**Gantry loader for a flatbed laser cutter**

**Who needs it**
- Sheet metal job shops with one flatbed laser and a shuttle table. Two people now load and clear it by crane, while the laser waits.

**What it does**
- Lays a raw sheet on the table, and takes the cut sheet off with its loose parts and scrap.
- Keeps a stock of raw sheets and a store of cut work. A forklift serves both without driving under the gantry.

**Targets**
- Sheets of 3000 x 1500 mm, up to 500 kg
- 3000 kg of raw stock and 3000 kg of cut work
- Full exchange, cut sheet off and raw sheet on, within 2 minutes
- Raw sheet placed within 5 mm, time after time
- One sheet at a time, though oiled sheets stick together
- If air or power fails, the head stays up and the sheet stays held for 2 minutes

**Fits into**
- Floor area 9.0 x 8.5 m, moving parts included; ceiling 4.5 m
- Table: slat tops 860 mm above the floor; slats run across the 1500 mm width at 93 mm pitch, with 60 mm free depth between them; from 800 mm off its middle outward, nothing stands above 770 mm
- Flat concrete floor that takes anchors
- 400 V three-phase; air at 6 to 7 bar, up to 1.5 m³/min

**Site and duty**
- Indoors, with cutting dust and slag; two shifts, mostly unattended
- Emergency stops to ISO 13850 at every corner of the gantry
- Under 6 t in all; no lift over 1.5 t during installation

**Making it**
- 60 a year, to order, by a steel fabricator with its own machine shop
- No dies, patterns or moulds at this volume
- Fitters assemble it on site with a forklift and hand tools

The designer's answer:

**1. What the loads are**

A 500 kg sheet of this size is 14 mm steel: 500 / (3.0 x 1.5 x 7850). A 3000 kg stack is 85 mm high. A raw sheet is whole, but a cut one is a loose puzzle that can only be carried from below. The slats leave room for fingers under it.

**2. One head with two grips**

Separate loading and unloading heads would need two lifts and a place to park each. I put suction cups in the middle of one head and a comb fork on each side.

- Twelve 150 mm cups seal on a 142 mm lip. Each holds 15,840 mm² x 0.06 MPa = 950 N. Together they hold 11.4 kN against 4.9 kN of sheet.
- One corner cup rises 35 mm on a lever and link to let air between stuck sheets. A double-sheet sensor checks the result.
- Each fork has 33 tines at the slats' 93 mm pitch. Tines and cups are 43 mm apart, three times the thickest sheet, so the forks can also close under a raw sheet that hangs on the cups.
- Fixed combs 805 mm from the middle hold the cut sheet back while the tines withdraw. It can land up to 55 mm off centre, which is good enough for cut work.

The worst moment for a fork is near the end of withdrawal, when the sheet lies on the tips. Each of 66 tines then carries 75 N on an 840 mm lever. A 30 x 30 x 2 tube sees 34 MPa and sags 2.5 mm. The 50 x 70 x 6 arms see about 60 MPa.

**3. Stores that pass each other**

Two fixed stacks side by side would lengthen the bridge by another cart's width, 1.8 m. I use two carts on one track instead. The low one carries raw sheets at 390 mm. The high one carries cut work on ribs, and its legs run outside the low cart. The high frame clears the low cart's locating pins by 147 mm.

One 1.5 kW gearmotor drives both. The low cart hangs on the chains' upper strands and the high cart on the lower, so one comes in as the other goes out to the forklift. Force is 1500 W x 0.8 / 0.315 m/s = 3.8 kN. Rolling 6.7 t at 2 % takes 1.3 kN.

The forks use the same idea: one 0.75 kW gearmotor and two chain loops keep both in step. Two motors would need synchronising.

**4. A bridge with a fifth post**

Carriage, head and sheet come to about 1900 kg (estimate), or 18.6 kN. On the 6400 mm span between portals, a 250 x 250 x 10 tube would sag FL³/48EI = 5.4 mm. A support near the middle cuts the longer span to 3350 mm and the sag to 0.8 mm, if that support is rigid.

The post can't stand under the bridge, where the head passes. It stands behind, with a braced arm to the bridge and a raking strut. The head crosses 120 mm below its rest height to clear the brace, and a sensor releases the traverse only there.

**5. Holding an overhung column**

The column hangs 314 mm ahead of the top rail. Head and sheet, 13.8 kN, therefore press on the front rail and drag the top rail sideways, each with 13.8 x 314 / 232 = 19 kN. Milled shoulders beside the rails and stops beside the top blocks take this load off the screws.

The traverse needs repeatable placement, so it has a servo, a 15:1 reducer and a rack rather than a long chain. Its thrust is 7.2 N m x 15 x 0.94 / 0.036 m = 2.8 kN at 500 mm/s.

**6. A lift that survives lost air**

Two 100 mm air cylinders pull up on the column: 2 x 7363 mm² x 0.6 MPa = 8.8 kN, about the weight of the empty head. The servo then lifts little more than the sheet. Without them it would carry 13.8 kN with the heaviest sheet.

It is still sized for that case:

- Motor: 14.3 N m x 50 x 0.9 / 0.038 m = 16.9 kN.
- Brake: 18 x 50 / 0.038 = 23.7 kN.
- At the drive's 20 kN limit the shaft carries 760 N m. The reducer takes 1100 and the coupling 1200.
- The pinion's module 4 teeth see 20,000 / (58 x 4 x 0.314) = 275 MPa, so they are hardened 42CrMo4.

An idler gear carries the drive from the shaft to the column's rack.

**7. Air, cables and stops**

- Four ejectors serve three cups each. Check valves and an 18 litre receiver are meant to keep the grip if supply air fails.
- The carriage's cables run from a connector box on the fifth post, and its air hose by way of the receiver, through one energy chain. A second chain and the hollow column lead to the head.
- Every post has a stop button. A stop brakes the drives and then removes torque; the vacuum stays on.
- Polyurethane buffers end the travel of traverse, lift and carts. Rubber ones end the forks' stroke.
- A lubricator's one line feeds a front traverse block; the other guide blocks, racks and gears are greased by hand. The shafts have sealed bearings, and so have the wheels (6204-2RS), which run in the dust near the floor.

**8. Making 60 a year without tooling**

- **Frames:** sawn tube and laser-cut plate, welded and painted. S235 serves most pieces; the bridge tube, the column tube and the forks' tubes are S355.
- **Guide seats:** strips and pads are welded on first and milled afterwards, since welding pulls them out of line.
- **Covers and chain tray:** laser-cut DC01; the roof and the tray are folded.
- **Gears:** turned, hobbed and induction hardened.
- **Wheels, axles, pins:** turned C45.
- **Bought:** rails, racks, chains, motors, reducers, bearings, pneumatics and sensors.

**9. Assembly and service**

1. Anchor the five posts and bolt on the portal beams.
2. Bolt the track beams to their ties, fit the drive, set on the carts and close the chains.
3. Fit rails, rack, blocks and buffers to the bridge, then lift it on.
4. Join column and carriage on trestles, lower them over the blocks and screw them down.
5. Fit the lift's reducer, servo and cylinders. They wait until the carriage is screwed down, because the reducer's coupling and the cylinders' rods cover block screws.
6. Fit the covers and energy chains.
7. Build the head with its forks and bolt it under the column with eight M16 and two dowels.
8. Connect cables and hoses; set the balance pressure and teach the positions.

For service, eye bolts tension the cart chains, and hangers that slide in slots the fork chains. Cups unscrew singly.

**10. Check against the brief**

| Target | Verdict |
|---|---|
| 3000 x 1500 mm, 500 kg | Upward grip met by calculation: the most loaded cup takes an estimated 500 N and holds 950 N at -60 kPa. Sideways grip on oiled sheet in an emergency stop is to be tested, and will probably fail: stopping within 50 mm takes 500 kg x 2.5 m/s² = 1.25 kN, and friction of about 0.1 gives 0.1 x (11.4 - 4.9) = 0.65 kN. The forks therefore close under each raw sheet before it travels, to catch it, and open over the table. The thickest sheet would drop 43 - 14 = 29 mm onto the tines. Before release the forks' strength under a dropped sheet has to be worked out, and their clearance under thin, sagging sheet tested |
| 3000 kg on each cart | Met in strength on a level track: side tubes see about 140 MPa, with the deck not counted, and S235 yields at 235. They sag about 12 mm |
| Exchange in 2 min | To be tested: 67 s of motion at rated speeds, and 2 x 790 / 140 = 11 s for the forks under the raw sheet, leave 42 s for starts, stops, grip and peeling |
| Placement within 5 mm | To be tested |
| One sheet at a time | To be tested with oiled thin sheet |
| Head stays up | Met by calculation: brake 23.7 kN against 13.8 kN |
| Sheet held for 2 min | To be tested; depends on leakage at the cups |
| 9.0 x 8.5 m, ceiling 4.5 m | Met: 8.2 x 7.7 m with forks open at both buffers; 3.92 m at the top buffer |
| Table slats | Met: tines match the pitch; they and their 10 mm gap under the sheet use 40 of the 60 mm depth. When a raw sheet is set down, the open forks clear what lies beside the slats by 17 mm. The four feeler feet hang 9 mm lower, so they clear it by 17 - 9 = 8 mm and still touch before the tines; hung 32 mm lower, they would reach 15 mm into it. The short warning may cost a slower approach |
| Forklift access | Met for reach: each cart runs out clear of the portals. The low deck is flat, so raw packs must come on bearers. The buyer has yet to confirm that they do; if not, the deck needs ribs like the high cart's |
| Floor anchors | Met: every foot and track pad is drilled for them |
| 400 V; air supply | Voltage met; air use to be measured |
| Dust, two shifts | To be tested |
| Stops at every corner | Buttons met; stopping function to be tested |
| 6 t; no lift over 1.5 t | To be weighed: estimates of the assemblies add up to about 5.4 t; bridge with rails about 0.8 t. No joint is welded on site, so a forklift and hand tools will do |
| 60 a year, no tooling | Met: every made piece is sawn, cut, folded, welded or machined, so none needs a die, pattern or mould of its own |

Weak spots still open:

- The fifth post's arm is a cantilever and gives, so real bridge sag will exceed 0.8 mm. How far it gives has to be worked out before release; a deeper arm would stiffen it.
- A loaded wheel carries 8.4 kN on two 6204 bearings, rated about 6.6 kN static each. If a twisted track left only two diagonal wheels bearing, they would be overloaded. The track must be levelled with care. How much twist the cart frames can follow is still to be calculated; if it is less than the twist that levelling leaves, the carts need larger bearings, and larger wheels to hold them.
- Tine and arm sag add up over the high cart's ribs. The set-down height must be taught with the heaviest sheet. The tines stay above the ribs, so a cut sheet drops by at least their 30 mm height as they withdraw. Trials with cut sheets must show whether loose parts stay in place; flatter tines would shorten the drop.
- Small parts can fall through the 93 - 30 = 63 mm gaps between tines. They would have to stay tabbed to the sheet, which the buyer must be asked about; there is no answer yet.

design.py (build123d, millimetres) builds the pieces and their assembly, and ends with product, the parts list, where each made piece names the folder of its shop programs. Its other words: bodies: what moves as one, the first standing still; joins: how the copies of a body hold; joints: a tree, each at 0 in the pose drawn; stops: copies that meet at the end of a range; loops: pins that close a linkage; couples: gears, screws, belts and cables; cables: drawn only; order: each copy with the way it comes from, and how far; show: about six seconds of the product at work; stands: false if it is held, hung or bolted down; mounted: what a wall, door or bench holds; slings: cloth or cord fast to two bodies; carries: the load of its use; yearly: how many are made in a year; spec: the ratings, loads, sizes and flows of such a product; drives: what moves each axis; tools: tool points with their payload. Part 1 of 6:

FILE: design.py
"""Gantry sheet metal loading system for a flatbed laser cutter: x along the cart track, y along the bridge."""

import functools
import math

from build123d import *


# ---- Tube sections to EN 10219: width, height, wall
POST_TUBE = (200, 200, 6)
STRUT_TUBE = (150, 150, 5)
BRIDGE_TUBE = (250, 250, 10)
COLUMN_TUBE = (250, 250, 8)
CHAIN_ARM_TUBE = (70, 70, 3)
LIGHT_TUBE = (60, 60, 3)
SPINE_TUBE = (100, 50, 4)
CROSS_TUBE = (60, 120, 4)
CUP_TUBE = (50, 50, 3)
STRIPPER_TUBE = (80, 60, 5)
FORK_TUBE = (80, 100, 3)
ARM_TUBE = (50, 70, 6)
TINE_TUBE = (30, 30, 2)
TRACK_TUBE = (200, 100, 8)
CART_TUBE = (100, 100, 4)
JOIST_TUBE = (50, 100, 3)
LEG_TUBE = (80, 100, 5)
CORNER = 1.5  # outer corner radius of a tube, in walls
LID_T, GUSSET_T, LAND = 4, 10, 10  # tube end plates; gussets and the lands at their tips
CLEAR = {5: 5.5, 6: 6.6, 8: 9, 10: 11, 12: 13.5, 14: 15.5, 16: 17.5, 20: 24}  # clearance holes
WASHERS = {8: (16, 8.4, 1.6), 16: (30, 17, 3)}  # ISO 7089
ACCESS = {8: 15, 12: 20}  # holes in a tube's far wall that pass a screw's head and its key
SHIM_T = 1.5  # a pack of DIN 988 shims, made up from 0 to 3 to suit raw tube and welded plate
# cellular polyurethane buffers of traverse, lift and carts: diameter, height, stud, stud's length
X_BUFFER, LIFT_BUFFER, BUFFER = (80, 80, 12, 20), (80, 40, 12, 12), (50, 50, 10, 10)

# ---- Portals
SPAN, POST_PITCH, BEAM_L, BEAM_Z = 6400, 3540, 4090, 1915  # BEAM_Z: underside of the portal beams
POST = POST_TUBE[0]
FOOT_L, FOOT_W, FOOT_T, FOOT_R, ANCHOR_EDGE = 600, 450, 20, 20, 60
FOOT_GUSSET_H, FOOT_GUSSET_LONG, FOOT_GUSSET_SHORT, GUSSET_PITCH = 410, 100, 65, 168
CAP_L, CAP_W, CAP_T, FLANGE_T, CAP_BOLTS = 1000, 380, 10, 20, (900, 300)
CAP_X = BEAM_L / 2 - CAP_L / 2
POST_TOP = BEAM_Z - FLANGE_T - CAP_T
POST_L = POST_TOP - FOOT_T
BRACE_L, BRACE_H, BRACE_HOLE, BRACE_HOLE_AT = 600, 200, 90, (85, 80)
OUTER_GUSSET = (165, 560)
RIB, RIB_X = (85, 75), (1310, 1750)
VENT, CABLE_WAY, HOSE_WAY = 8, 50, 30  # vents of closed weldments and holes for cables and the main air hose
BEAM_TOP = BEAM_Z + POST

# ---- Middle support
MID_X, MID_Y, MID_ARM_FROM = 1850, -150, 230
MID_ARM_L = MID_X + POST / 2 - MID_ARM_FROM - 2 * LID_T
MID_POST_L = BEAM_Z - FOOT_T
MID_FOOT_L, MID_FOOT_X = 1650, 2375
KNEE_REACH, KNEE_ANGLE, KNEE_DEPTH, KNEE_T = 1230, 22, 260, 6
KNEE_WEB_L, KNEE_GUSSET = 1200, (280, 110)
STRUT_ANGLE, STRUT_Z = 57, 1550  # STRUT_Z: where its centre line meets the post
STRUT_L = (STRUT_Z - FOOT_T) / math.sin(math.radians(STRUT_ANGLE))

# ---- Bridge
BRIDGE_X, BRIDGE_L, BRIDGE = 360, 6800, BRIDGE_TUBE[0]
SEAT_L, SEAT_W, SEAT_T, SEAT_BOLTS, SEAT_GUSSET = 320, 400, 15, (284, 320), (95, 95)
BRIDGE_Z = BEAM_TOP + 2 * SEAT_T
BRIDGE_TOP, BRIDGE_FRONT, BRIDGE_BACK = BRIDGE_Z + BRIDGE, BRIDGE_X - BRIDGE / 2, BRIDGE_X + BRIDGE / 2
BRIDGE_HALF_L = BRIDGE_L / 2 - LID_T  # two lengths, butt welded over the middle pad
SEATS_Y = (-SPAN / 2, SPAN / 2, MID_Y)
STRIP_W, STRIP_T = 40, 10
SHOULDER, BLOCK_STOP = 5, (80, 10, 19)  # these take the side load of the overhung column off the screws of rails and blocks
RAIL_STRIP_L, RACK_STRIP_L = 1600, 2000  # the seats are butted from these lengths
TOP_RAIL_X, FRONT_RAIL_Z, X_RAIL_L = 272, 2198, 6400
STOP_X, STOP_Y, STOP_BASE, STOP_BLOCK, STOP_PLATE, STOP_T = 380, 3205, (180, 180), (100, 110), (140, 60, 100), 15
STOP_PLATE_Y, STOP_PLATE_T = 3210, 25
STOP_Z, STOP_ROD_D, STOP_ROD_THREAD = 2490, 35, (12, 28)  # a rod from each end bracket holds its buffer out to the carriage
X_END = 2050  # here the carriage's middle meets a buffer; with the buffer pressed in by 60 the head is still 20 clear of the posts
LIMIT_CAM, LIMIT_X, LIMIT_PAST = (120, 20, 20), 345, 10  # the overtravel sensor meets a cam this far past the working range
TRAY_X, TRAY_Z, TRAY_W, TRAY_H, TRAY_T, TRAY_Y = 610, 2250, 120, 50, 3, (-3125, -135)
TRUNK_X, MAIN_HOSE_X = TRAY_X - 20, TRAY_X + 28  # cables and air hose lie side by side in the energy chain
TRAY_BRACKET, TRAY_BRACKETS_Y = (185, 85), (-2900, -2100, -1300, -500)
TANK_X, TANK_Y, TANK_Z, TANK_D, TANK_L, TANK_FEET, TANK_BOLTS = 850, 2600, 2372, 220, 580, 300, 160
TANK_ARM_L, TANK_ARM_Z = 480, 2195
X_SENSORS_Y, X_SENSOR_Z, SENSOR_PLATE, SENSOR_T = (270, 1390), 2432, (60, 130), 6
STANDOFF_L, SENSOR_OFFSET, SENSOR_NOSES = 70, 40, (125, 44, 50)
HEIGHT_SENSOR_Z = 2165  # it looks down on the middle of the track and measures each stack as its cart runs in

# ---- Profile rails, ISO 12090: width, height, waist, hole pitch, screw, counterbore and its depth
RAIL_35 = (34, 29, 25, 80, 8, 14, 12)
RAIL_25 = (23, 22, 16.6, 60, 6, 11, 9)
# their blocks: height over the seat, gap under, width, length, length of the steel, hole pitch, thread depth
BLOCK_35 = (55, 7.5, 70, 112, 80, 50, 12)
BLOCK_25 = (40, 5.5, 48, 84, 58, 35, 8)

# ---- Gearing
MODULE, PINION_TEETH, BACKLASH, ROOT_FILLET = 3, 24, 0.2, 0.45  # root fillet in modules
LIFT_MODULE, LIFT_TEETH, IDLER_TEETH = 4, 19, 43
TOOTH = math.pi * MODULE
PINION_R, LIFT_PINION_R, IDLER_R = MODULE * PINION_TEETH / 2, LIFT_MODULE * LIFT_TEETH / 2, LIFT_MODULE * IDLER_TEETH / 2
PINION_W, PINION_HUB_D, PINION_HUB_L, SHAFT_D = 30, 62, 20, 40
LIFT_PINION_W, LIFT_HUB_L, IDLER_W, IDLER_SHOULDER_D = 60, 40, 58, 64
RACK, RACK_LINE, RACK_HOLE, RACK_PITCH = 29, 26, 9, 125  # square; pitch line and holes from its back
LIFT_RACK, LIFT_RACK_LINE, LIFT_RACK_HOLE = 39, 35, 12
RACK_DOWEL, RACK_DOWEL_L, RACK_DOWEL_IN, RACK_DOWELS = 8, 50, 18, (-500, 0, 500)
X_RACK_L, Z_RACK_L, X_RACK_X = 6000, 1250, 400
KEYS = {25: (8, 7, 4), 30: (8, 7, 4), 40: (12, 8, 5)}  # DIN 6885 by shaft: width, height, depth in the shaft
B6204, B3207, SEAT_GRIP = (20, 47, 14), (35, 72, 27), 0.02  # ball bearings: bore, outside, width; N7 seats

# ---- Carriage
CARRIAGE_Y, CARRIAGE_W, SIDE_T, SLAB_T = -1725, 670, 15, 25
CARRIAGE_FRONT, CARRIAGE_BACK, CARRIAGE_Z, CARRIAGE_TOP = -296, 697, 2020, 2802
ROOF_X, ROOF_Z, SIDE_CHAMFER = 580, 2650, 30  # the slope of the roof
NOTCH_X, NOTCH_Z = (-252, -123), 2640  # lets the chain arm down
INNER_W = CARRIAGE_W - 2 * SIDE_T
SKIM, BLOCK_SEAT, BLOCK_SEAT_R = 1.5, (120, 90), 10  # the blocks' seats are milled into the carriage after welding, and left bare
UPRIGHT_BACK = BRIDGE_FRONT - STRIP_T - BLOCK_35[0] + SKIM
UPRIGHT_FRONT = UPRIGHT_BACK - SLAB_T
SADDLE_Z = BRIDGE_TOP + STRIP_T + BLOCK_35[0] - SKIM
SADDLE_TOP = SADDLE_Z + SLAB_T
X_BLOCK_Y, Z_RAIL_Y, Z_BLOCKS_Z = 255, 90, (2100, 2725)
Z_SEAT_X = UPRIGHT_FRONT + SKIM - BLOCK_35[0]
TRAVERSE_RANGE, TRAVERSE_WORK = (-X_END - CARRIAGE_Y, X_END - CARRIAGE_Y), (-250, 3750)  # from buffer to buffer; the controller's range
STOP_ROD_L = STOP_PLATE_Y - X_END - CARRIAGE_W / 2 - X_BUFFER[1]
X_PINION_X, X_PINION_Y, X_PINION_Z = X_RACK_X + RACK_LINE + PINION_R, -190, BRIDGE_TOP + STRIP_T + 1
X_RACK_Y = (CARRIAGE_Y + X_PINION_Y) % TOOTH  # a gap of the rack faces the pinion
DRIVE_Z = 2650
IDLER_X = Z_SEAT_X + LIFT_RACK_LINE + IDLER_R
DRIVE_X = IDLER_X + IDLER_R + LIFT_PINION_R
IDLER_WINDOW, CHEEK_T, CHEEK_GAP, CHEEK_TOP, CHEEKS_L = (66, 196), 20, 69, 2730, (95, 240)
PINION_WAY, SHAFT_WAY, COUPLING_WAY = 88, 52, 110  # holes that pass the pinion, the bare shaft and the coupling
COUPLING, COUPLING_Y, COUPLING_GRUB = (100, 90, 65, 190), 210, 70  # sleeve's diameter and length, hubs' diameter, length in all
LIFT_KEY_L = 90
Z_SHAFT_Y, Z_KEYS = (-385, COUPLING_Y - 1), ((-LIFT_HUB_L / 2, LIFT_KEY_L), (COUPLING_Y - 50, LIFT_KEY_L))  # its ends; place and length of each key
STUB_Y, STUB_KEYS = (COUPLING_Y + 1, 480), ((COUPLING_Y + 50, LIFT_KEY_L), (420, LIFT_KEY_L))  # the reducer's own stub shaft
COVER_T, COVER_R, COVER_SCREWS_Z, ROOF_SCREWS_X = 3, 3, (2070, 2410, 2750), (210, 540)
LEDGE, LEDGE_X, LEDGE_Z = (235, 35, 25), 190, 2530
REGULATOR_X, REGULATOR_Y, REGULATOR_BOLTS = 505, -75, 70
LUBRICATOR_X, LUBRICATOR_Z, LUBRICATOR_D, LUBRICATOR_BOLTS = 20, 2740, 80, 110
DOG, DOG_X = (80, 50), 690  # the flag that the traverse sensors see
LIMIT_D, LIMIT_GAP, HUB, HUB_Y = 18, 4, (60, 100, 35), 150  # limit sensors of traverse and lift, and the hub that gathers their leads
SERVO, SERVO_PILOT, SERVO_BOLTS, SERVO_SHAFT, SERVO_FLANGE = 130, 110, 102.5, (22, 55), 12  # 145 bolt circle
X_SERVO_L, Z_SERVO_L, X_RATIO, Z_RATIO = 180, 280, 15, 50
X_REDUCER, X_REDUCER_T, X_REDUCER_L, X_REDUCER_PILOT, X_REDUCER_CIRCLE = 142, 22, 135, 130, 165
Z_REDUCER, Z_REDUCER_D, Z_REDUCER_L, Z_REDUCER_BOLTS, Z_REDUCER_H, Z_REDUCER_T = 190, 150, 165, 158, 150, 15
INPUT_D, OUTPUT_D = 36, 60  # the reducers' clamp hubs and output hubs
# flange bearing units: shaft, flange, bolt spacing, bolt, flange thickness, hub, hub height, ring, height in all
UCF205 = (25, 95, 70, 10, 14, 68, 27, 33.7, 36)
UCFC206, SPIGOT = (30, 125, 70.7, 10, 14, 80, 28, 40, 41), (80, 8)
UCF208 = (40, 130, 102, 14, 16, 100, 36, 51.8, 51)

# ---- Column and balance cylinders
COLUMN, COLUMN_TOP = COLUMN_TUBE[0], 3880
LIFT_RANGE = (-978, 40)  # from buffer to buffer; the controller works from -970, where the cups' springs give 10 on the bare low deck, to 30
TRAVEL_HEIGHT = -120  # the head crosses low, under the middle knee
COLUMN_X = Z_SEAT_X - STRIP_T - COLUMN / 2
HEAD_TOP, MOUNT_L, MOUNT_W, MOUNT_T = 1540, 340, 660, 20
MOUNT_BOLTS = [(i * 145, j * v) for i in (-1, 1) for j in (-1, 1) for v in (165, 295)]
DOWEL, DOWEL_L, MOUNT_DOWELS = 12, 36, [(0, -280), (0, 280)]
COLUMN_Z = HEAD_TOP + 2 * MOUNT_T
COLUMN_L = COLUMN_TOP - LID_T - COLUMN_Z
COLUMN_GUSSET, COLUMN_GUSSET_PITCH = (200, 60, 60), 160  # length, height, level top
COLUMN_SLOTS, SLOT_W, SLOT_ANGLE = ((-64, 3766, 66), (-16, 3670, 190), (-16, 3117, 180)), 16, 58  # x, z, length
Z_RAIL_L, Z_RAIL_Z = 1920, 2910
Z_RACK_Z, RACK_SEAT = DRIVE_Z + 37.5 * math.pi * LIFT_MODULE, (60, 35)  # a tooth of the rack faces the idler; its seat backs it
CYL_X, CYL_Y, CYL_TOP, CYL_STROKE = 55, 220, 3845, 1100
CYL_BORE, CYL_D, CYL_CAP, CYL_CAP_L, CYL_BOLTS, CYL_BOSS, ROD_D, PISTON_L = 100, 110, 120, 25, 89, 55, 25, 88  # ISO 15552
CYL_L = CYL_STROKE + PISTON_L + 2 * CYL_CAP_L
CYL_Z, CYL_RESERVE = CYL_TOP - CYL_L, (CYL_STROKE - LIFT_RANGE[1] + LIFT_RANGE[0]) / 2  # the pistons stay this far off their end caps
SHELF_FROM, SHELF_T = (-110, 140), 25
LIFT_STOP_X, LIFT_STOP_Y, LIFT_DOG = -60, 185, (110, 80, 40)  # two dogs on the column meet buffers over and under the far shelf
LIFT_STOPS_Z = (CYL_Z + LIFT_BUFFER[1], CYL_Z - SHELF_T - LIFT_BUFFER[1])
LIFT_DOGS_Z = [z - end + way * LIFT_DOG[2] / 2 for z, end, way in zip(LIFT_STOPS_Z, LIFT_RANGE, (1, -1))]
LIFT_SENSORS_Z = (*LIFT_STOPS_Z, LIFT_DOGS_Z[1] + TRAVEL_HEIGHT)  # overtravel down, overtravel up, and the height at which the head may cross
CLEVIS, CLEVIS_PIN, CLEVIS_REACH, CLEVIS_Z, LUG_T, LUG_H = 40, 20, 80, 1830, 20, 130  # ISO 8140
CHAIN_ARM_L, CHAIN_ARM_Z, CABLE_EXIT_Z = 450, 3685, 1720
CHAIN_ARM_X = COLUMN_X - COLUMN / 2 - CHAIN_ARM_TUBE[0] / 2

# ---- Energy chains
CHAIN_H, CHAIN_SKIN, CHAIN_END_L, CHAIN_WALL, CHAIN_SCREW_AT, CHAIN_SCREWS = 50, 1.5, 60, 6, 30, 40
CHAIN_TONGUE, CHAIN_STUD = 30, 12  # the first link snaps over the studs of an end bracket
X_CHAIN_W, X_CHAIN_TOP, X_LOOP_Y, X_CHAIN_END = 100, 2595, -2960, -150
Z_CHAIN_W, Z_CHAIN_Y, Z_CHAIN_R, Z_LOOP_Z, Z_CHAIN_END = 70, -410, 150, 3105, 3335
TAB_T, TAB_H, MAST_W, MAST_T, MAST_Z = 6, 60, 38, 10, 2660
ANGLE, ANGLE_T, ANGLE_L, ANGLE_SCREWS = 70, 6, 125, 80
X_CHAIN_R = (X_CHAIN_TOP - TRAY_Z - TRAY_T - CHAIN_H) / 2
X_CHAIN_START = CARRIAGE_Y - CARRIAGE_W / 2 - 15
Z_CHAIN_X = CHAIN_ARM_X - CHAIN_ARM_TUBE[0] / 2 + CHAIN_H / 2
Z_CHAIN_START = CHAIN_ARM_Z - CHAIN_ARM_TUBE[1] / 2
X_CHAIN_LEGS, Z_CHAIN_LEGS = (X_CHAIN_START - X_LOOP_Y, X_CHAIN_END - X_LOOP_Y), (Z_CHAIN_END - Z_LOOP_Z, Z_CHAIN_START - Z_LOOP_Z)
MAST_X = Z_CHAIN_X + 2 * Z_CHAIN_R + CHAIN_H / 2 + MAST_T / 2

# ---- Head, measured from the column's axis
CROSS_X, CROSS_L, INNER_X, INNER_L = 640, 1762, 140, 1120
CROSS_Z = HEAD_TOP - CROSS_TUBE[1]
SPINE_Y, SPINE_L = 200, 2000  # the spines pass under the fork arms
SIDE_Y, STRIPPER_Y, STRIPPER_L = 860, 850, 3052
COMB_T, COMB_BACK, COMB_TOOTH, COMB_TOOTH_AT, COMB_LIFT = 5, 50, 14, 26, 5  # a tooth on each side of a tine, ending above its underside; slats pass between
COMB_Y = STRIPPER_Y - STRIPPER_TUBE[0] / 2 - COMB_T  # the combs' faces just pass the low deck
SIDE_L = 2 * CROSS_X - CROSS_TUBE[0]
STRIPPER_Z = CROSS_Z - STRIPPER_TUBE[1]
CUP_BARS_X, CUP_BAR_L, CUPS_Y, CUP_OUT = (-1290, -365, 365, 1290), 1600, (-635, 0, 635), 65
CUP_BAR_Z = HEAD_TOP - CUP_TUBE[1] / 2
STUB_L = HEAD_TOP - CUP_TUBE[1] - CROSS_Z
OUTRIGGER_L = CUP_BARS_X[-1] + CUP_TUBE[0] / 2 - SPINE_L / 2
HOSE_HOLES, HOSE_HOLE = (-280, -130, 205), 20
CUP_BLOCK, CUP_BLOCK_SCREWS, HOLDER_D, HOLDER_PITCH = (60, 40, 50), 24, 20, 1.5
# The holders' cushion springs share a 500 kg sheet out: 500 N at most on a cup, which holds 1350 at -85 kPa and 950 at -60.
CUP_D, CUP_H, CUP_Z, CUP_STUD, HOLDER_TOP = 150, 35, 1350, (13.16, 10), 1590  # stud: G1/4
SHEET_SENSOR_Y, SHEET_SENSOR_Z, PROBE_D = 730, 1385, 30  # its sprung probe lands on the sheet with the cups
GUIDE_T, GUIDE_Y, GUIDE_TAB, GUIDE_EDGES, GUIDE_SLOTS = 15, 425, (130, 70), (850, 925), (705, 682, 95, 70, 15)  # slots: x, y, pitch, size
FORK_BLOCKS_Y, BLOCK_PAD = (480, 830), (430, 50, 4)  # the pads are faced together after welding
DECK_SHELF, DECK_SHELF_Y, SHELF_SHEET = (340, 160), 480, 6
EJECTOR_X, JUNCTION_X, UNIT_BOLTS = -60, 85, 130
FEELER_X, FEELER_Y, FEELER_ARM, FEELER_SCREWS, FEELER_D, FEELER_Z = 1605, 940, (190, 44, 6), (100, 150), 18, 1268  # the feet pass 8 over what lies beside the table's slats, and touch 9 before the tines
FEELER_FOOT, FOOT_THREAD = (70, 8, 24, 24), 14  # sole's diameter and thickness, neck's diameter, height
BUFFER_X, BUFFER_Z, FORK_BUFFER = 1200, 1385, (30, 10, 6, 6)  # diameter, height, stud, stud's length
FORK_SENSOR_D, FORK_SENSOR_NOSE, NOZZLE_X, NOZZLE_Z, NOZZLE_STUD = 18, 61, 1400, 1380, 10

# ---- Peel cup: a cylinder lifts one corner cup by 35, so that air gets between two sheets
# Lever and link form a parallelogram that swings through the level: the cup rises within 1 of plumb, and tilts on its swivel
PEEL_CUP_X, PEEL_LINK, PEEL_DROOP, PEEL_ANGLE = 1420, 120, 7, 17
PEEL_PIVOTS = [(CUP_BARS_X[-1], z) for z in (1440, 1585)]
PEEL_ENDS = [(x + PEEL_LINK * math.cos(math.radians(PEEL_DROOP)), z - PEEL_LINK * math.sin(math.radians(PEEL_DROOP))) for x, z in PEEL_PIVOTS]
PEEL_T, PEEL_PLAY, PEEL_LINK_W, PEEL_PINS_X, PEEL_PIN_Z = 15, 0.2, 32, (1274, 1500), 1572
PEEL_BORE, PEEL_STROKE, PEEL_BARREL, PEEL_EYE = 25, 40, (12, 116), 16  # ISO 6432; barrel: from the rear eye
PEEL_CLEVIS = (20, 10, 20, 40, 12)  # ISO 8140 M10x1.25: square, slot and pin, and from the pin the slot's floor, the back and the tip
PEEL_SHOULDERS = ((16, PEEL_T, 12, 15), (8, PEEL_EYE, 6, 11))  # shoulder screws: shoulder, its length, thread, its length
PEEL_CARRIER_Y = CUPS_Y[0] + CUP_OUT - CUP_TUBE[0] / 2 + PEEL_T / 2
PEEL_LEVER_Y, PEEL_LINK_Y = PEEL_CARRIER_Y + PEEL_T + PEEL_PLAY, PEEL_CARRIER_Y - PEEL_T - PEEL_PLAY
PEEL_Y, PEEL_REACH = PEEL_LEVER_Y + (PEEL_T + PEEL_EYE + PEEL_PLAY) / 2, PEEL_PINS_X[1] - PEEL_PINS_X[0]

# ---- Forks
FORK_L, FORK_BACK, FORK_STROKE, FORK_OVERRUN = 3052, 1770, 790, 10  # open, the tines' tips stand 15 behind the combs' faces
TINES, TINE_PITCH, TINE_L, TINE_Z, TINE_BEVEL = 33, 93, 935, 1277, 45  # 43 lie between tines and cups, three times the thickest sheet
FORK_Z = TINE_Z + TINE_TUBE[1]
RISER_PLATE, ARM_SKIM = (200, 70, 20), 1  # the arms' tops are faced together after welding
ARM_Z = FORK_Z + FORK_TUBE[1] + RISER_PLATE[2]
ARM_MID, ARM_TOP = ARM_Z + ARM_TUBE[1] / 2, ARM_Z + ARM_TUBE[1] - ARM_SKIM
ARMS_X, ARM_L, ARM_GUSSET = (765, 880), 1507, (70, 58)  # the arms of the far fork and of the near fork pass each other
FORK_RAIL_L, FORK_RAIL_Y = 1280, 1060
FORK_DOG, FORK_DOG_T, DOG_SCREWS = (65, 70, 20), 25, (32, 54)  # length, height and limbs of the angle that meets the buffer on a guide plate
FORK_DOG_Y = GUIDE_Y - FORK_BUFFER[1] - FORK_OVERRUN
ARM_Y = FORK_BACK - LID_T - ARM_L / 2
# roller chains, ISO 606: pitch, roller, width over the pins, plate height, tooth width
CHAIN_08B, CHAIN_10B = (12.7, 8.51, 17, 11.8, 7.2), (15.875, 10.16, 19.6, 14.7, 9.1)
# their A2 attachments: platform over the pins, plate, hole, its distance from the chain's middle, length and reach of the tab, screw
LINK_08B, LINK_10B = (8.9, 1.5, 4.3, 12.7, 23, 18, 4), (10.3, 1.6, 5.3, 15.9, 28, 22, 5)
FORK_TEETH, FORK_LINKS, FORK_SHAFT_Z, FORK_SHAFT_D, FORK_RATIO = 19, 246, 1472, 25, 40
FORK_CHAIN_X = sum(ARMS_X) / 2
FORK_CHAIN_Y = (FORK_LINKS - FORK_TEETH) * CHAIN_08B[0] / 4
FORK_SPROCKET_R = CHAIN_08B[0] / 2 / math.sin(math.pi / FORK_TEETH)
FORK_SHAFT_L, FORK_SHAFT_WAY, BEARING_PAD = 1666, 40, (100, 100, 12)
SPROCKET_L, SPROCKET_HUB, RACE_L, END_KEY_L, MID_KEY_L = 30, 54, 30, 28, 70
FORK_KEYS = ((-FORK_CHAIN_X + 11, END_KEY_L), (0, MID_KEY_L), (FORK_CHAIN_X - 11, END_KEY_L))
FORK_LUG, FORK_LUG_Y, FORK_LUG_SCREWS, FORK_LUG_SCREW_Z = (60, 50), 395, 22, 8
FORK_LUG_TOP, FORK_LUG_REACH = FORK_SPROCKET_R + LINK_08B[0] - LINK_08B[1], (ARMS_X[1] - ARMS_X[0] - ARM_TUBE[0]) / 2  # reach: from the arm to the chain's middle
HANGER, HANGER_T, HANGER_SCREWS, TAKE_UP = (70, 92), 15, 48, 14  # the hangers slide in slots to tension the chains
# worm gearmotors: bore, half box, half width, centre distance, motor's diameter and length, bolt, bolt spacing
FORK_MOTOR = (25, 72, 52, 63, 150, 290, 8, 67)
CART_MOTOR = (30, 103, 65, 90, 175, 330, 10, 92)
MOTOR_PLATE_T = 10

# ---- Track and carts, measured across from the track's centre line
TRACK_Y, TRACK_W, TRACK_FROM, TRACK_TO, PAD = -1670, 1780, -1690, 5560, (160, 300, 20)
TRACK_X, TRACK_HALF_L = (TRACK_FROM + TRACK_TO) / 2, (TRACK_TO - TRACK_FROM) / 2  # two lengths
TRACK_TOP = PAD[2] + TRACK_TUBE[1]
TRACK_BEAM_Y = (TRACK_W - TRACK_TUBE[0]) / 2
PADS_X, TIES_X, ANCHOR_AT = (-1480, 750, 2980, 5210), (-1610, 720, 3050, 5380), (55, 125)
TIE_FLANGE, TIE_FLANGE_T, TIE_PAD_T, TIE_SCREWS = (160, 100), 10, 12, (132, 60)
TIE_L = TRACK_W - 2 * (TRACK_TUBE[0] + TIE_PAD_T + TIE_FLANGE_T)
RUNNER, LOW_GAUGE, HIGH_GAUGE, CART_CHAIN_Y = (20, 15), 715, 860, TRACK_BEAM_Y  # the runners lie near the beams' side walls
HOUSING_L, HOUSING_W, HOUSING_Z, HOUSING_TOP, HOUSING_T, HOUSING_CHAMFER = 195, 150, 10, 280, 10, (40, 63)
APRON_H, END_PLATE_TOP, CHAIN_WINDOW, TIE_BAR = 125, 200, (40, 130), (30, 85)  # tie bar: width, place
SPROCKET_Z, CART_TEETH, CART_LINKS, CART_SHAFT_D, CART_RATIO = 190, 17, 954, 30, 20
CART_SHAFT_X, TENSION_SLOT = 5660, (70, 17, 50)  # length, width, slope
CART_IDLER_X = CART_SHAFT_X - (CART_LINKS - CART_TEETH) * CHAIN_10B[0] / 2
CART_SPROCKET_R = CHAIN_10B[0] / 2 / math.sin(math.pi / CART_TEETH)
CART_SHAFT_L, CART_SHAFT_WAY = 1864, SPIGOT[0] + 0.4
CART_KEYS = ((-CART_CHAIN_Y - 10, END_KEY_L), (0, MID_KEY_L), (CART_CHAIN_Y + 10, END_KEY_L))
IDLER_SLEEVE, SLEEVE_SHIM = (28, 16.5), (22, 16.1, 2)
JACK_EYE, JACK_L, JACK_AT, JACK_LUG = (32, 17), 120, 80, (58, 40, 12)  # a DIN 444 eye bolt draws each idler up its slot
SHORT_SLEEVE_L = CART_CHAIN_Y - RACE_L / 2 - (TRACK_W / 2 - HOUSING_W + HOUSING_T)
JACK_Y = CART_CHAIN_Y + RACE_L / 2 + SHORT_SLEEVE_L + JACK_EYE[1] / 2
JACK_REACH = TRACK_W / 2 - HOUSING_T - JACK_Y
IDLER_SLEEVES_L = (SHORT_SLEEVE_L, JACK_REACH - JACK_EYE[1] / 2 - SLEEVE_SHIM[2])
WEAR_STRIP, WEAR_SCREWS, WEAR_BASE = (3600, 20, 15), (5, 880), 4  # both strands of each chain slide on these from end to end
GUIDE_POST, GUIDE_POST_T, GUIDE_POST_SHIFT = (34, 90, 12, 18, 24), 12, -20  # reach, height, leg, arm and heel of the posts under the upper strips
CART_BUFFER_Z, CART_STOP = 175, (50, 85, 20)
WHEEL_D, WHEEL_FLANGE_D, WHEEL_W, WHEEL_TREAD, WHEEL_SHOULDER_D = 70, 82, 41, 23, 41  # only the far wheels have flanges, so the gauge may stray by 10
AXLE_Z, LEG_Z, LEG_CAP = TRACK_TOP + RUNNER[1] + WHEEL_D / 2, 145, (130, 104, 8)
# axles: diameter, grip, head's diameter and thickness, circlip groove's diameter and width (DIN 471), end
CHEEKS_W = CHEEK_GAP + 2 * CHEEK_T
WHEEL_AXLE, IDLER_AXLE = (20, LEG_TUBE[0] + SHIM_T, 30, 4, 19, 1.3, 4.5), (35, CHEEKS_W + SHIM_T, 44, 5, 33, 1.6, 6)
HEAD_FLAT, KEEPER_W = 3, 10  # a flat on each axle's head lies against a welded keeper, so the axle can't turn
CENTRE_HOLE = 3.5  # depth of the 60 degree centre in an axle's end
WHEEL_SLEEVE, WHEEL_SHIM = (27, 20.2, WHEEL_W - 2 * B6204[2] - 0.1), (28, 20.1, SHIM_T)
GEAR_SLEEVE, GEAR_SHIM = (44, 35.2, IDLER_W - 2 * B3207[2] - 0.1), (45, 35.1, SHIM_T)
DECK_T, JOISTS, JOIST_PITCH = 3, 4, 610
LOW_X, LOW_L, LOW_W, LOW_DECK, LOW_LEGS = 40, 3140, 1590, 390, 1470
HIGH_X, HIGH_L, HIGH_W, HIGH_DECK, HIGH_LEGS = 3720, 3160, 1800, 770, 1490
LOW_LEG_L, HIGH_LEG_L = (deck - DECK_T - CART_TUBE[1] - LEG_CAP[2] - LEG_Z for deck in (LOW_DECK, HIGH_DECK))
DECK_INSET = 5  # room for the weld round a deck
PIN_D, PIN_H, PIN_THREAD = 20, 130, (12, 22)
SIDE_PINS_X, END_PINS_Y, PIN_Y, PIN_X = (-1245, -415, 415, 1245), (-520, 0, 520), 760, 1535
CART_RIBS, CART_RIB, CART_RIB_PITCH = 10, (1780, 85, 6), 3.5 * TINE_PITCH  # tines and combs stay above the ribs, so the cart needs no close stop
STRETCHER_Z, STRETCHER_L = 308, 2 * HIGH_LEGS - LEG_TUBE[1]
CART_LUG = (70, 90, 10)
LOW_LUG_X, HIGH_LUG_X = LOW_X + LOW_LEGS - (LEG_TUBE[1] + CART_LUG[0]) / 2, HIGH_X - HIGH_LEGS + (LEG_TUBE[1] + CART_LUG[0]) / 2
LOW_REACH, HIGH_REACH = (legs + LEG_TUBE[1] / 2 + BUFFER[1] for legs in (LOW_LEGS, HIGH_LEGS))  # from a cart's middle to the back of the buffer that it meets
CART_RANGE = (TRACK_FROM + LOW_REACH - LOW_X, HIGH_X - HIGH_REACH - TRACK_FROM)
CART_STOPS = ((LOW_X + CART_RANGE[1] + LOW_REACH, LOW_GAUGE), (HIGH_X - CART_RANGE[0] + HIGH_REACH, HIGH_GAUGE))  # both carts meet buffers at once, which spares the chains
STATIONS = (COLUMN_X - LOW_X, HIGH_X - COLUMN_X)  # travel that brings the low cart, then the high cart, under the head
# Each cart has its own station sensor. It switches on the edge of a leg, and the drive creeps a taught distance on by its encoder.
# The last two see the high cart overtravel. Place, and side of the far beam
CART_SENSORS = ((LOW_X + LOW_LEGS + STATIONS[0], -1), (HIGH_X + HIGH_LEGS - STATIONS[1], 1), (-1630, 1), (5410, 1))
CART_SENSOR_Z = 160
BASE_BOX, BASE_BOX_Z, BASE_BOLTS, STOP_BOX_Z, STOP_BOX_BOLTS = (170, 300, 110), 900, (120, 340), 1250, 100  # a stop button on each of the five posts

X, Y, Z = Vector(1, 0, 0), Vector(0, 1, 0), Vector(0, 0, 1)
BOTH = (-1, 1)
UP = (Align.CENTER, Align.CENTER, Align.MIN)
DOWN = (Align.CENTER, Align.CENTER, Align.MAX)


# ======== Shared features

def on(x, y, z, up=Z, along=None):
    """A place with the piece's z along up and its x along along."""
    return Plane((x, y, z), x_dir=along or (Y if abs(up.X) > 0.9 else X), z_dir=up).location


def upright(x, y, z, way):
    """A plate on edge: its x along way, its y upward."""
    return on(x, y, z, way.cross(Z), way)


def hanging(x, y, z, way):
    """A plate on edge: its x along way, its y downward."""
    return on(x, y, z, Z.cross(way), way)


def grid(dx, dy, x=0, y=0):
    return [(x + i * dx / 2, y + j * dy / 2) for i in BOTH for j in BOTH]


def row(count, pitch, middle=0):
    return [middle + (k - (count - 1) / 2) * pitch for k in range(count)]


def pitched(length, pitch, end=10):
    """Hole places along a rail, a rack or their seats."""
    return row(int((length - 2 * end) // pitch) + 1, pitch)


def holes(spots, d):
    """Round holes in the sketch that is being drawn."""
    with Locations(*spots):
        Circle(d / 2, mode=Mode.SUBTRACT)


def drill(spots, d, depth, face=Z):
    """Holes in the part that is being built, from spots on a face that looks along face."""
    with Locations(*[on(*spot, face) for spot in spots]):
        Cylinder(d / 2, depth, align=DOWN, mode=Mode.SUBTRACT)


def outline(*corners):
    """A closed outline in the sketch that is being drawn."""
    turn = sum(a[0] * b[1] - b[0] * a[1] for a, b in zip(corners, corners[1:] + corners[:1]))
    Polygon(*(corners if turn > 0 else corners[::-1]), align=None)


def rounds(*steps):
    """Cylinders about z in the part that is being built: diameter, from, to."""
    for d, z0, z1 in steps:
        with Locations((0, 0, z0)):
            Cylinder(d / 2, z1 - z0, align=UP)


def block(x, y, z, mode=Mode.ADD):
    """A box between pairs of limits in the part that is being built."""
    with Locations((sum(x) / 2, sum(y) / 2, sum(z) / 2)):
        Box(abs(x[1] - x[0]), abs(y[1] - y[0]), abs(z[1] - z[0]), mode=mode)


def tube(section, length, mitres=(0, 0)):
    """A hollow section along x, centred; length on its centre line, mitres about z at its start and end."""
    w, h, wall = section
    with BuildPart() as piece:
        with BuildSketch(Plane.YZ):
            RectangleRounded(w, h, CORNER * wall)
            RectangleRounded(w - 2 * wall, h - 2 * wall, (CORNER - 1) * wall, mode=Mode.SUBTRACT)
        extrude(amount=length / 2 + w * any(mitres), both=True)
        for end, mitre in zip(BOTH, mitres if any(mitres) else ()):
            split(bisect_by=Plane((end * length / 2, 0, 0), z_dir=(-end, end * math.tan(math.radians(mitre)), 0)))
    return piece.part


def inside_screws(spots, face, size, section):
    """Holes for screws that clamp one wall of a tube from inside, in the part that is being built; spots lie on that wall."""
    drill(spots, CLEAR[size], section[2], face)
    drill([Vector(spot) - face * section[1] for spot in spots], ACCESS[size], section[2], -face)


def plate(length, width, t, corner=0, drilled=()):
    """A rectangular plate about its middle; drilled: pairs of places and a diameter."""
    with BuildPart() as piece:
        with BuildSketch():
            RectangleRounded(length, width, corner) if corner else Rectangle(length, width)
            for spots, d in drilled:
                holes(spots, d)
        extrude(amount=t / 2, both=True)
    return piece.part


def lid(section):
    return plate(section[0], section[1], LID_T, CORNER * section[2])


def gusset(length, height, t=GUSSET_T, top=LAND):
    """A three-cornered plate with its square corner at the origin."""
    with BuildPart() as piece:
        with BuildSketch():
            outline((0, 0), (length, 0), (length, LAND), (top, height), (0, height))
        extrude(amount=t / 2, both=True)
    return piece.part


def folded(line, t, radius, width):
    """A bent sheet: its middle line in the xz plane, its width along y."""
    with BuildPart() as piece:
        with BuildLine(Plane.XZ) as middle:
            FilletPolyline(*line, radius=radius + t / 2)
        with BuildSketch(Plane(middle.wire() @ 0, x_dir=Y, z_dir=middle.wire() % 0)):
            Rectangle(width, t)
        sweep(path=middle.wire())
    return piece.part


def turned(profile):
    """A body of revolution about z from its (radius, z) corners."""
    with BuildPart() as piece:
        with BuildSketch(Plane.XZ):
            outline(*profile)
        revolve(axis=Axis.Z)
    return piece.part


def strip(length, spots):
    """A seat strip on z = 0."""
    with BuildPart() as piece:
        Box(length, STRIP_W, STRIP_T, align=UP)
        drill([(x, 0, STRIP_T) for x in spots], 8, STRIP_T)
    return piece.part


def block_seats(spots, size, z):
    """Milled seats, from z up by their depth, in the part that is being built."""
    with BuildSketch(Plane.XY.offset(z), mode=Mode.PRIVATE) as seats:
        with Locations(*spots):
            RectangleRounded(*size, BLOCK_SEAT_R)
    extrude(seats.sketch, amount=SKIM, mode=Mode.SUBTRACT)


def link_holes(chain, link):
    """The screws of two attachment links in a row: along the chain, and from its middle."""
    return [(x, link[3]) for x in row(4, chain[0])]


def teeth(count, module):
    """The outline of an involute spur gear of 20 degrees, with a tooth on +x."""
    pitch, angle = module * count / 2, math.radians(20)
    base, tip, root = pitch * math.cos(angle), pitch + module, pitch - 1.25 * module

    def flank(r, side, k):
        roll = math.acos(min(base / r, 1))
        a = 2 * math.pi * k / count + side * ((math.pi * module / 2 - BACKLASH) / (2 * pitch) + math.tan(angle) - angle - math.tan(roll) + roll)
        return (r * math.cos(a), r * math.sin(a))

    radii = [root + (tip - root) * k / 5 for k in range(6)]
    with BuildSketch() as gear:
        with BuildLine():
            for k in range(count):
                Spline(*[flank(r, -1, k) for r in radii])
                RadiusArc(flank(tip, -1, k), flank(tip, 1, k), -tip)
                Spline(*[flank(r, 1, k) for r in radii[::-1]])
                RadiusArc(flank(root, 1, k), flank(root, -1, k + 1), -root)
        make_face()
        fillet([v for v in gear.vertices() if math.hypot(v.X, v.Y) < root + 0.01], ROOT_FILLET * module)
    return gear.sketch


def key_top(d):
    """How far a hub's keyway reaches from the axis."""
    return d / 2 + KEYS[d][1] - KEYS[d][2] + 0.3


def keyed_bore(d, z):
    """A bore with its keyway on +x, through the part that is being built."""
    drill([(0, 0, z[1])], d, z[1] - z[0])
    block((0, key_top(d)), (-KEYS[d][0] / 2, KEYS[d][0] / 2), z, Mode.SUBTRACT)


def shaft(d, ends, keys):
    """A ground shaft along x with its keyseats on top."""
    with BuildPart() as piece:
        with BuildSketch(Plane.YZ.offset(ends[0])):
            Circle(d / 2)
        extrude(amount=ends[1] - ends[0])
        with BuildSketch(Plane.XY.offset(d / 2 - KEYS[d][2])):
            for x, length in keys:
                with Locations((x, 0)):
                    SlotOverall(length, KEYS[d][0])
        extrude(amount=d, mode=Mode.SUBTRACT)
    return piece.part


def axle_profile(d, grip, head_d, head_t, groove_d, groove_w, end):
    r, g = d / 2 - 0.01, groove_d / 2
    return [(0, -head_t), (head_d / 2 - 0.5, -head_t), (head_d / 2, 0.5 - head_t), (head_d / 2, 0), (r, 0), (r, grip + 0.1), (g, grip + 0.1),
            (g, grip + 0.1 + groove_w), (r, grip + 0.1 + groove_w), (r, grip + end - 1), (r - 1, grip + end),
            (CENTRE_HOLE * math.tan(math.radians(30)), grip + end), (0, grip + end - CENTRE_HOLE)]


def axle(size):
    """A headed axle with a circlip groove; its head has a flat on +x."""
    with BuildPart() as piece:
        add(turned(axle_profile(*size)))
        block((size[2] / 2 - HEAD_FLAT, size[2]), (-size[2], size[2]), (-size[3], 0), Mode.SUBTRACT)
    return piece.part


def keeper(size):
    return plate(KEEPER_W, size[2], size[3])


def sleeve(outer, bore, length):
    with BuildPart() as piece:
        Cylinder(outer / 2, length, align=UP)
        drill([(0, 0, length)], bore, length)
    return piece.part


def seated_bore(bearing, shoulder, width):
    """Inner corners of a wheel with a bearing seat at each face, from +z to -z."""
    r, z = (bearing[1] - SEAT_GRIP) / 2, width / 2
    half = [(r + 0.5, z), (r, z - 0.5), (r, z - bearing[2]), (shoulder / 2, z - bearing[2])]
    return half + [(a, -b) for a, b in half[::-1]]


# ======== Portals and middle support

STOP_BOX_HOLES = [(0, j * STOP_BOX_BOLTS / 2) for j in BOTH]


def make_post():
    with BuildPart() as post:
        add(tube(POST_TUBE, POST_L))
        drill([(STOP_BOX_Z + b - FOOT_T - POST_L / 2, a, POST / 2) for a, b in STOP_BOX_HOLES], 6, POST_TUBE[2])
    return post.part


def make_foot_plate():
    anchors = grid(FOOT_L - 2 * ANCHOR_EDGE, FOOT_W - 2 * ANCHOR_EDGE)  # M20 anchors
    return plate(FOOT_L, FOOT_W, FOOT_T, FOOT_R, [(anchors, CLEAR[20]), ([(0, 0)], CABLE_WAY)])


def make_long_gusset():
    return gusset(FOOT_GUSSET_LONG, FOOT_GUSSET_H)


def make_short_gusset():
    return gusset(FOOT_GUSSET_SHORT, FOOT_GUSSET_H)


def make_post_cap():
    return plate(CAP_L, CAP_W, CAP_T, FOOT_R, [(grid(*CAP_BOLTS), CLEAR[16])])


def make_cap_brace():
    with BuildPart() as brace:
        add(gusset(BRACE_L, BRACE_H))
        drill([(*BRACE_HOLE_AT, GUSSET_T / 2)], BRACE_HOLE, GUSSET_T)
    return brace.part


def make_outer_gusset():
    return gusset(*OUTER_GUSSET)


def make_portal_beam():
    with BuildPart() as beam:
        add(tube(POST_TUBE, BEAM_L - 2 * LID_T))
        drill([(0, 0, -POST / 2)], VENT, POST_TUBE[2], -Z)
    return beam.part


def make_beam_lid():
    return lid(POST_TUBE)


def make_beam_flange():
    return plate(CAP_L, CAP_W, FLANGE_T, FOOT_R, [(grid(*CAP_BOLTS), 16)])


def make_flange_rib():
    return gusset(*RIB)


def make_bridge_seat():
    return plate(SEAT_L, SEAT_W, SEAT_T, LAND, [(grid(*SEAT_BOLTS), CLEAR[12])])


def make_seat_gusset():
    return gusset(*SEAT_GUSSET)


def make_middle_foot():
    return plate(MID_FOOT_L, FOOT_W, FOOT_T, FOOT_R, [(grid(MID_FOOT_L - 2 * ANCHOR_EDGE, FOOT_W - 2 * ANCHOR_EDGE), CLEAR[20])])


def make_middle_post():
    with BuildPart() as post:
        add(tube(POST_TUBE, MID_POST_L))
        middle = FOOT_T + MID_POST_L / 2
        spots = [(BASE_BOX_Z + b - middle, a, POST / 2) for a, b in grid(*BASE_BOLTS)]
        drill(spots + [(STOP_BOX_Z + b - middle, a, POST / 2) for a, b in STOP_BOX_HOLES], 6, POST_TUBE[2])
        drill([(BASE_BOX_Z - middle, 0, POST / 2)], CABLE_WAY, POST_TUBE[2])
    return post.part


def make_middle_arm():
    with BuildPart() as arm:
        add(tube(POST_TUBE, MID_ARM_L))
        middle = MID_ARM_FROM + LID_T + MID_ARM_L / 2
        drill([(MID_X - middle, 0, -POST / 2)], CABLE_WAY, POST_TUBE[2], -Z)
        drill([(TRUNK_X - middle, POST / 2, 0)], CABLE_WAY, POST_TUBE[2], Y)
    return arm.part


def make_knee_plate():
    slope = math.tan(math.radians(KNEE_ANGLE))
    inner = KNEE_REACH - KNEE_DEPTH / math.sin(math.radians(KNEE_ANGLE))
    with BuildPart() as knee:
        with BuildSketch():
            outline((inner, 0), (KNEE_REACH, 0), (0, KNEE_REACH * slope), (0, inner * slope))
        extrude(amount=KNEE_T / 2, both=True)
    return knee.part


def make_knee_web():
    return plate(KNEE_WEB_L, GUSSET_PITCH - KNEE_T, KNEE_T)


def make_knee_gusset():
    return gusset(*KNEE_GUSSET)


def make_raking_strut():
    with BuildPart() as strut:
        add(tube(STRUT_TUBE, STRUT_L, (-STRUT_ANGLE, 90 - STRUT_ANGLE)))
        drill([(STRUT_L / 2 - 200, 0, -STRUT_TUBE[1] / 2)], VENT, STRUT_TUBE[2], -Z)
    return strut.part


# ======== Bridge

def make_bridge_tube():
    with BuildPart() as half:
        add(tube(BRIDGE_TUBE, BRIDGE_HALF_L))
        drill([(0, 0, -BRIDGE / 2)], VENT, BRIDGE_TUBE[2], -Z)
    return half.part


def make_bridge_lid():
    return lid(BRIDGE_TUBE)


def make_bridge_pad():
    return plate(SEAT_L, SEAT_W, SEAT_T, LAND, [(grid(*SEAT_BOLTS), 12)])


def make_rail_strip():
    with BuildPart() as seat:
        add(strip(RAIL_STRIP_L, pitched(RAIL_STRIP_L, RAIL_35[3])))
        block((-RAIL_STRIP_L / 2, RAIL_STRIP_L / 2), (RAIL_35[0] / 2, STRIP_W / 2 + SHOULDER), (0, STRIP_T + SHOULDER))
    return seat.part


def make_rack_strip():
    return strip(RACK_STRIP_L, pitched(RACK_STRIP_L, RACK_PITCH))


def make_stop_base():
    return plate(*STOP_BASE, STOP_T)


def make_stop_block():
    return plate(*STOP_BLOCK, STOP_T)


def make_stop_plate():
    foot, top, height = STOP_PLATE
    with BuildPart() as stop:
        with BuildSketch():
            outline((-foot / 2, 0), (foot / 2, 0), (top / 2, height), (-top / 2, height))
            holes([(0, STOP_Z - BRIDGE_TOP - STOP_T)], CLEAR[STOP_ROD_THREAD[0]])
        extrude(amount=STOP_PLATE_T / 2, both=True)
    return stop.part


def make_stop_rod():
    with BuildPart() as rod:
        Cylinder(STOP_ROD_D / 2, STOP_ROD_L, align=UP)
        drill([(0, 0, 0)], *STOP_ROD_THREAD, -Z)
        drill([(0, 0, STOP_ROD_L)], *STOP_ROD_THREAD)
    return rod.part


def make_limit_cam():
    return plate(*LIMIT_CAM)


TRAY_LINE = [(i * (TRAY_W - TRAY_T) / 2, z) for i, z in ((-1, TRAY_H), (-1, TRAY_T / 2), (1, TRAY_T / 2), (1, TRAY_H))]
TRAY_L = TRAY_Y[1] - TRAY_Y[0]


def make_chain_tray():
    with BuildPart() as tray:
        add(folded(TRAY_LINE, TRAY_T, TRAY_T, TRAY_L))
        drill([(i * CHAIN_SCREWS / 2, X_CHAIN_END - CHAIN_SCREW_AT - sum(TRAY_Y) / 2, TRAY_T) for i in BOTH], CLEAR[6], TRAY_T)
    return tray.part


def make_tray_bracket():
    return gusset(*TRAY_BRACKET, t=SENSOR_T)


def make_tank_arm():
    with BuildPart() as arm:
        add(tube(LIGHT_TUBE, TANK_ARM_L))
        middle = TANK_X - BRIDGE_BACK - TANK_ARM_L / 2
        inside_screws([(middle + i * TANK_BOLTS / 2, 0, LIGHT_TUBE[1] / 2) for i in BOTH], Z, 8, LIGHT_TUBE)
    return arm.part


def make_sensor_plate():
    return plate(*SENSOR_PLATE, SENSOR_T, LAND, [([(0, SENSOR_OFFSET)], 30)])


def make_sensor_standoff():
    return tube(CUP_TUBE, STANDOFF_L)


# ======== Carriage

X_BLOCKS_Y = [j * X_BLOCK_Y for j in BOTH]
FRONT_BLOCK_HOLES = [spot for y in X_BLOCKS_Y for spot in grid(BLOCK_35[5], BLOCK_35[5], y, FRONT_RAIL_Z)]
Z_BLOCK_HOLES = [spot for j in BOTH for z in Z_BLOCKS_Z for spot in grid(BLOCK_35[5], BLOCK_35[5], j * Z_RAIL_Y, z)]
TOP_BLOCK_HOLES = [spot for y in X_BLOCKS_Y for spot in grid(BLOCK_35[5], BLOCK_35[5], TOP_RAIL_X, y)]
X_REDUCER_HOLES = [spot for i in BOTH for spot in ((i * X_REDUCER_CIRCLE / 2, 0), (0, i * X_REDUCER_CIRCLE / 2))]  # clear of the servo's flange above
ANGLE_HOLES = [(TRAY_X - 10 + i * ANGLE_SCREWS / 2, X_CHAIN_TOP + ANGLE / 2) for i in BOTH]
UNIT_HOLES = [(0, j * UNIT_BOLTS / 2) for j in BOTH]
# places and size of the milled seats; those on the upright's back run out at its foot, so that the carriage can be lowered over its blocks
BACK_SEAT_TOP, BACK_SEAT_FOOT = FRONT_RAIL_Z + BLOCK_SEAT[1] / 2 - CARRIAGE_Z, -2 * BLOCK_SEAT_R
BACK_SEATS = ([(y, (BACK_SEAT_TOP + BACK_SEAT_FOOT) / 2) for y in X_BLOCKS_Y], (BLOCK_SEAT[0], BACK_SEAT_TOP - BACK_SEAT_FOOT))
LIFT_SEATS = ([(j * Z_RAIL_Y, z - CARRIAGE_Z) for j in BOTH for z in Z_BLOCKS_Z], BLOCK_SEAT[::-1])
SADDLE_SEAT_W = (BLOCK_SEAT[1] + BLOCK_35[2]) / 2  # they end at the block stops
SADDLE_SEATS = ([(TOP_RAIL_X + (BLOCK_35[2] - SADDLE_SEAT_W) / 2, y) for y in X_BLOCKS_Y], (SADDLE_SEAT_W, BLOCK_SEAT[0]))


def make_upright_plate():
    with BuildPart() as slab:
        with BuildSketch(Plane.XY.offset(-SLAB_T)):
            with Locations((0, (CARRIAGE_TOP - CARRIAGE_Z) / 2)):
                Rectangle(INNER_W, CARRIAGE_TOP - CARRIAGE_Z)
            with Locations((0, DRIVE_Z - CARRIAGE_Z)):
                RectangleRounded(*IDLER_WINDOW, 8, mode=Mode.SUBTRACT)
            holes([(y, z - CARRIAGE_Z) for y, z in FRONT_BLOCK_HOLES + Z_BLOCK_HOLES], CLEAR[8])
            holes([(j * CYL_Y, CYL_Z + CYL_CAP_L / 2 - CARRIAGE_Z) for j in BOTH], HOSE_HOLE)
        extrude(amount=SLAB_T)
        block_seats(*BACK_SEATS, -SKIM)
        block_seats(*LIFT_SEATS, -SLAB_T)
    return slab.part

def make_saddle_plate():
    with BuildPart() as slab:
        with BuildSketch(Plane.XY.offset(-SLAB_T)):
            with Locations(((UPRIGHT_BACK + CARRIAGE_BACK) / 2, 0)):
                Rectangle(CARRIAGE_BACK - UPRIGHT_BACK, INNER_W)
            holes(TOP_BLOCK_HOLES, CLEAR[8])
            holes([(X_PINION_X + x, X_PINION_Y + y) for x, y in X_REDUCER_HOLES], 10)
            holes([(X_PINION_X, X_PINION_Y)], X_REDUCER_PILOT)
            holes([(LIMIT_X, 0)], LIMIT_D)
            holes([(TRUNK_X + x, HUB_Y + y) for x, y in UNIT_HOLES], 6)
        extrude(amount=SLAB_T)
        block_seats(*SADDLE_SEATS, -SLAB_T)
    return slab.part


def make_block_stop():
    """Its top is the face that the block lies against."""
    with BuildPart() as stop:
        Box(*BLOCK_STOP, align=UP)
    return stop.part


def side_plate(near):
    with BuildPart() as side:
        with BuildSketch():
            outline((CARRIAGE_FRONT, CARRIAGE_Z), (UPRIGHT_BACK, CARRIAGE_Z), (UPRIGHT_BACK, SADDLE_Z - SIDE_CHAMFER + 12), (UPRIGHT_BACK + SIDE_CHAMFER - 12, SADDLE_Z),
                    (CARRIAGE_BACK, SADDLE_Z), (CARRIAGE_BACK, ROOF_Z), (ROOF_X, CARRIAGE_TOP), (CARRIAGE_FRONT, CARRIAGE_TOP))
            holes([(TRUNK_X, X_CHAIN_TOP - CHAIN_H / 2)], CABLE_WAY)
            if near:
                with Locations((sum(NOTCH_X) / 2, CARRIAGE_TOP)):
                    RectangleRounded(NOTCH_X[1] - NOTCH_X[0], 2 * (CARRIAGE_TOP - NOTCH_Z), 6, mode=Mode.SUBTRACT)
                holes([(DRIVE_X, DRIVE_Z)], PINION_WAY)
                holes(grid(UCF208[2], UCF208[2], DRIVE_X, DRIVE_Z), UCF208[3])
                holes(ANGLE_HOLES, 8)
                holes([(MAIN_HOSE_X, X_CHAIN_TOP - CHAIN_H / 2)], HOSE_WAY)
            else:
                holes([(DRIVE_X, DRIVE_Z)], COUPLING_WAY)
                holes([(LIFT_STOP_X, z) for z in LIFT_SENSORS_Z], LIMIT_D)
                holes(grid(Z_REDUCER_BOLTS, Z_REDUCER_BOLTS, DRIVE_X, DRIVE_Z), 12)
                holes([(LUBRICATOR_X + i * LUBRICATOR_BOLTS / 2, LUBRICATOR_Z) for i in BOTH], 6)
        extrude(amount=SIDE_T / 2, both=True)
        drill([(CARRIAGE_FRONT, z, 0) for z in COVER_SCREWS_Z], 6, 14, -X)
        drill([(x, CARRIAGE_TOP, 0) for x in ROOF_SCREWS_X], 6, 14, Y)
    return side.part


def make_near_side_plate():
    return side_plate(True)


def make_far_side_plate():
    return side_plate(False)
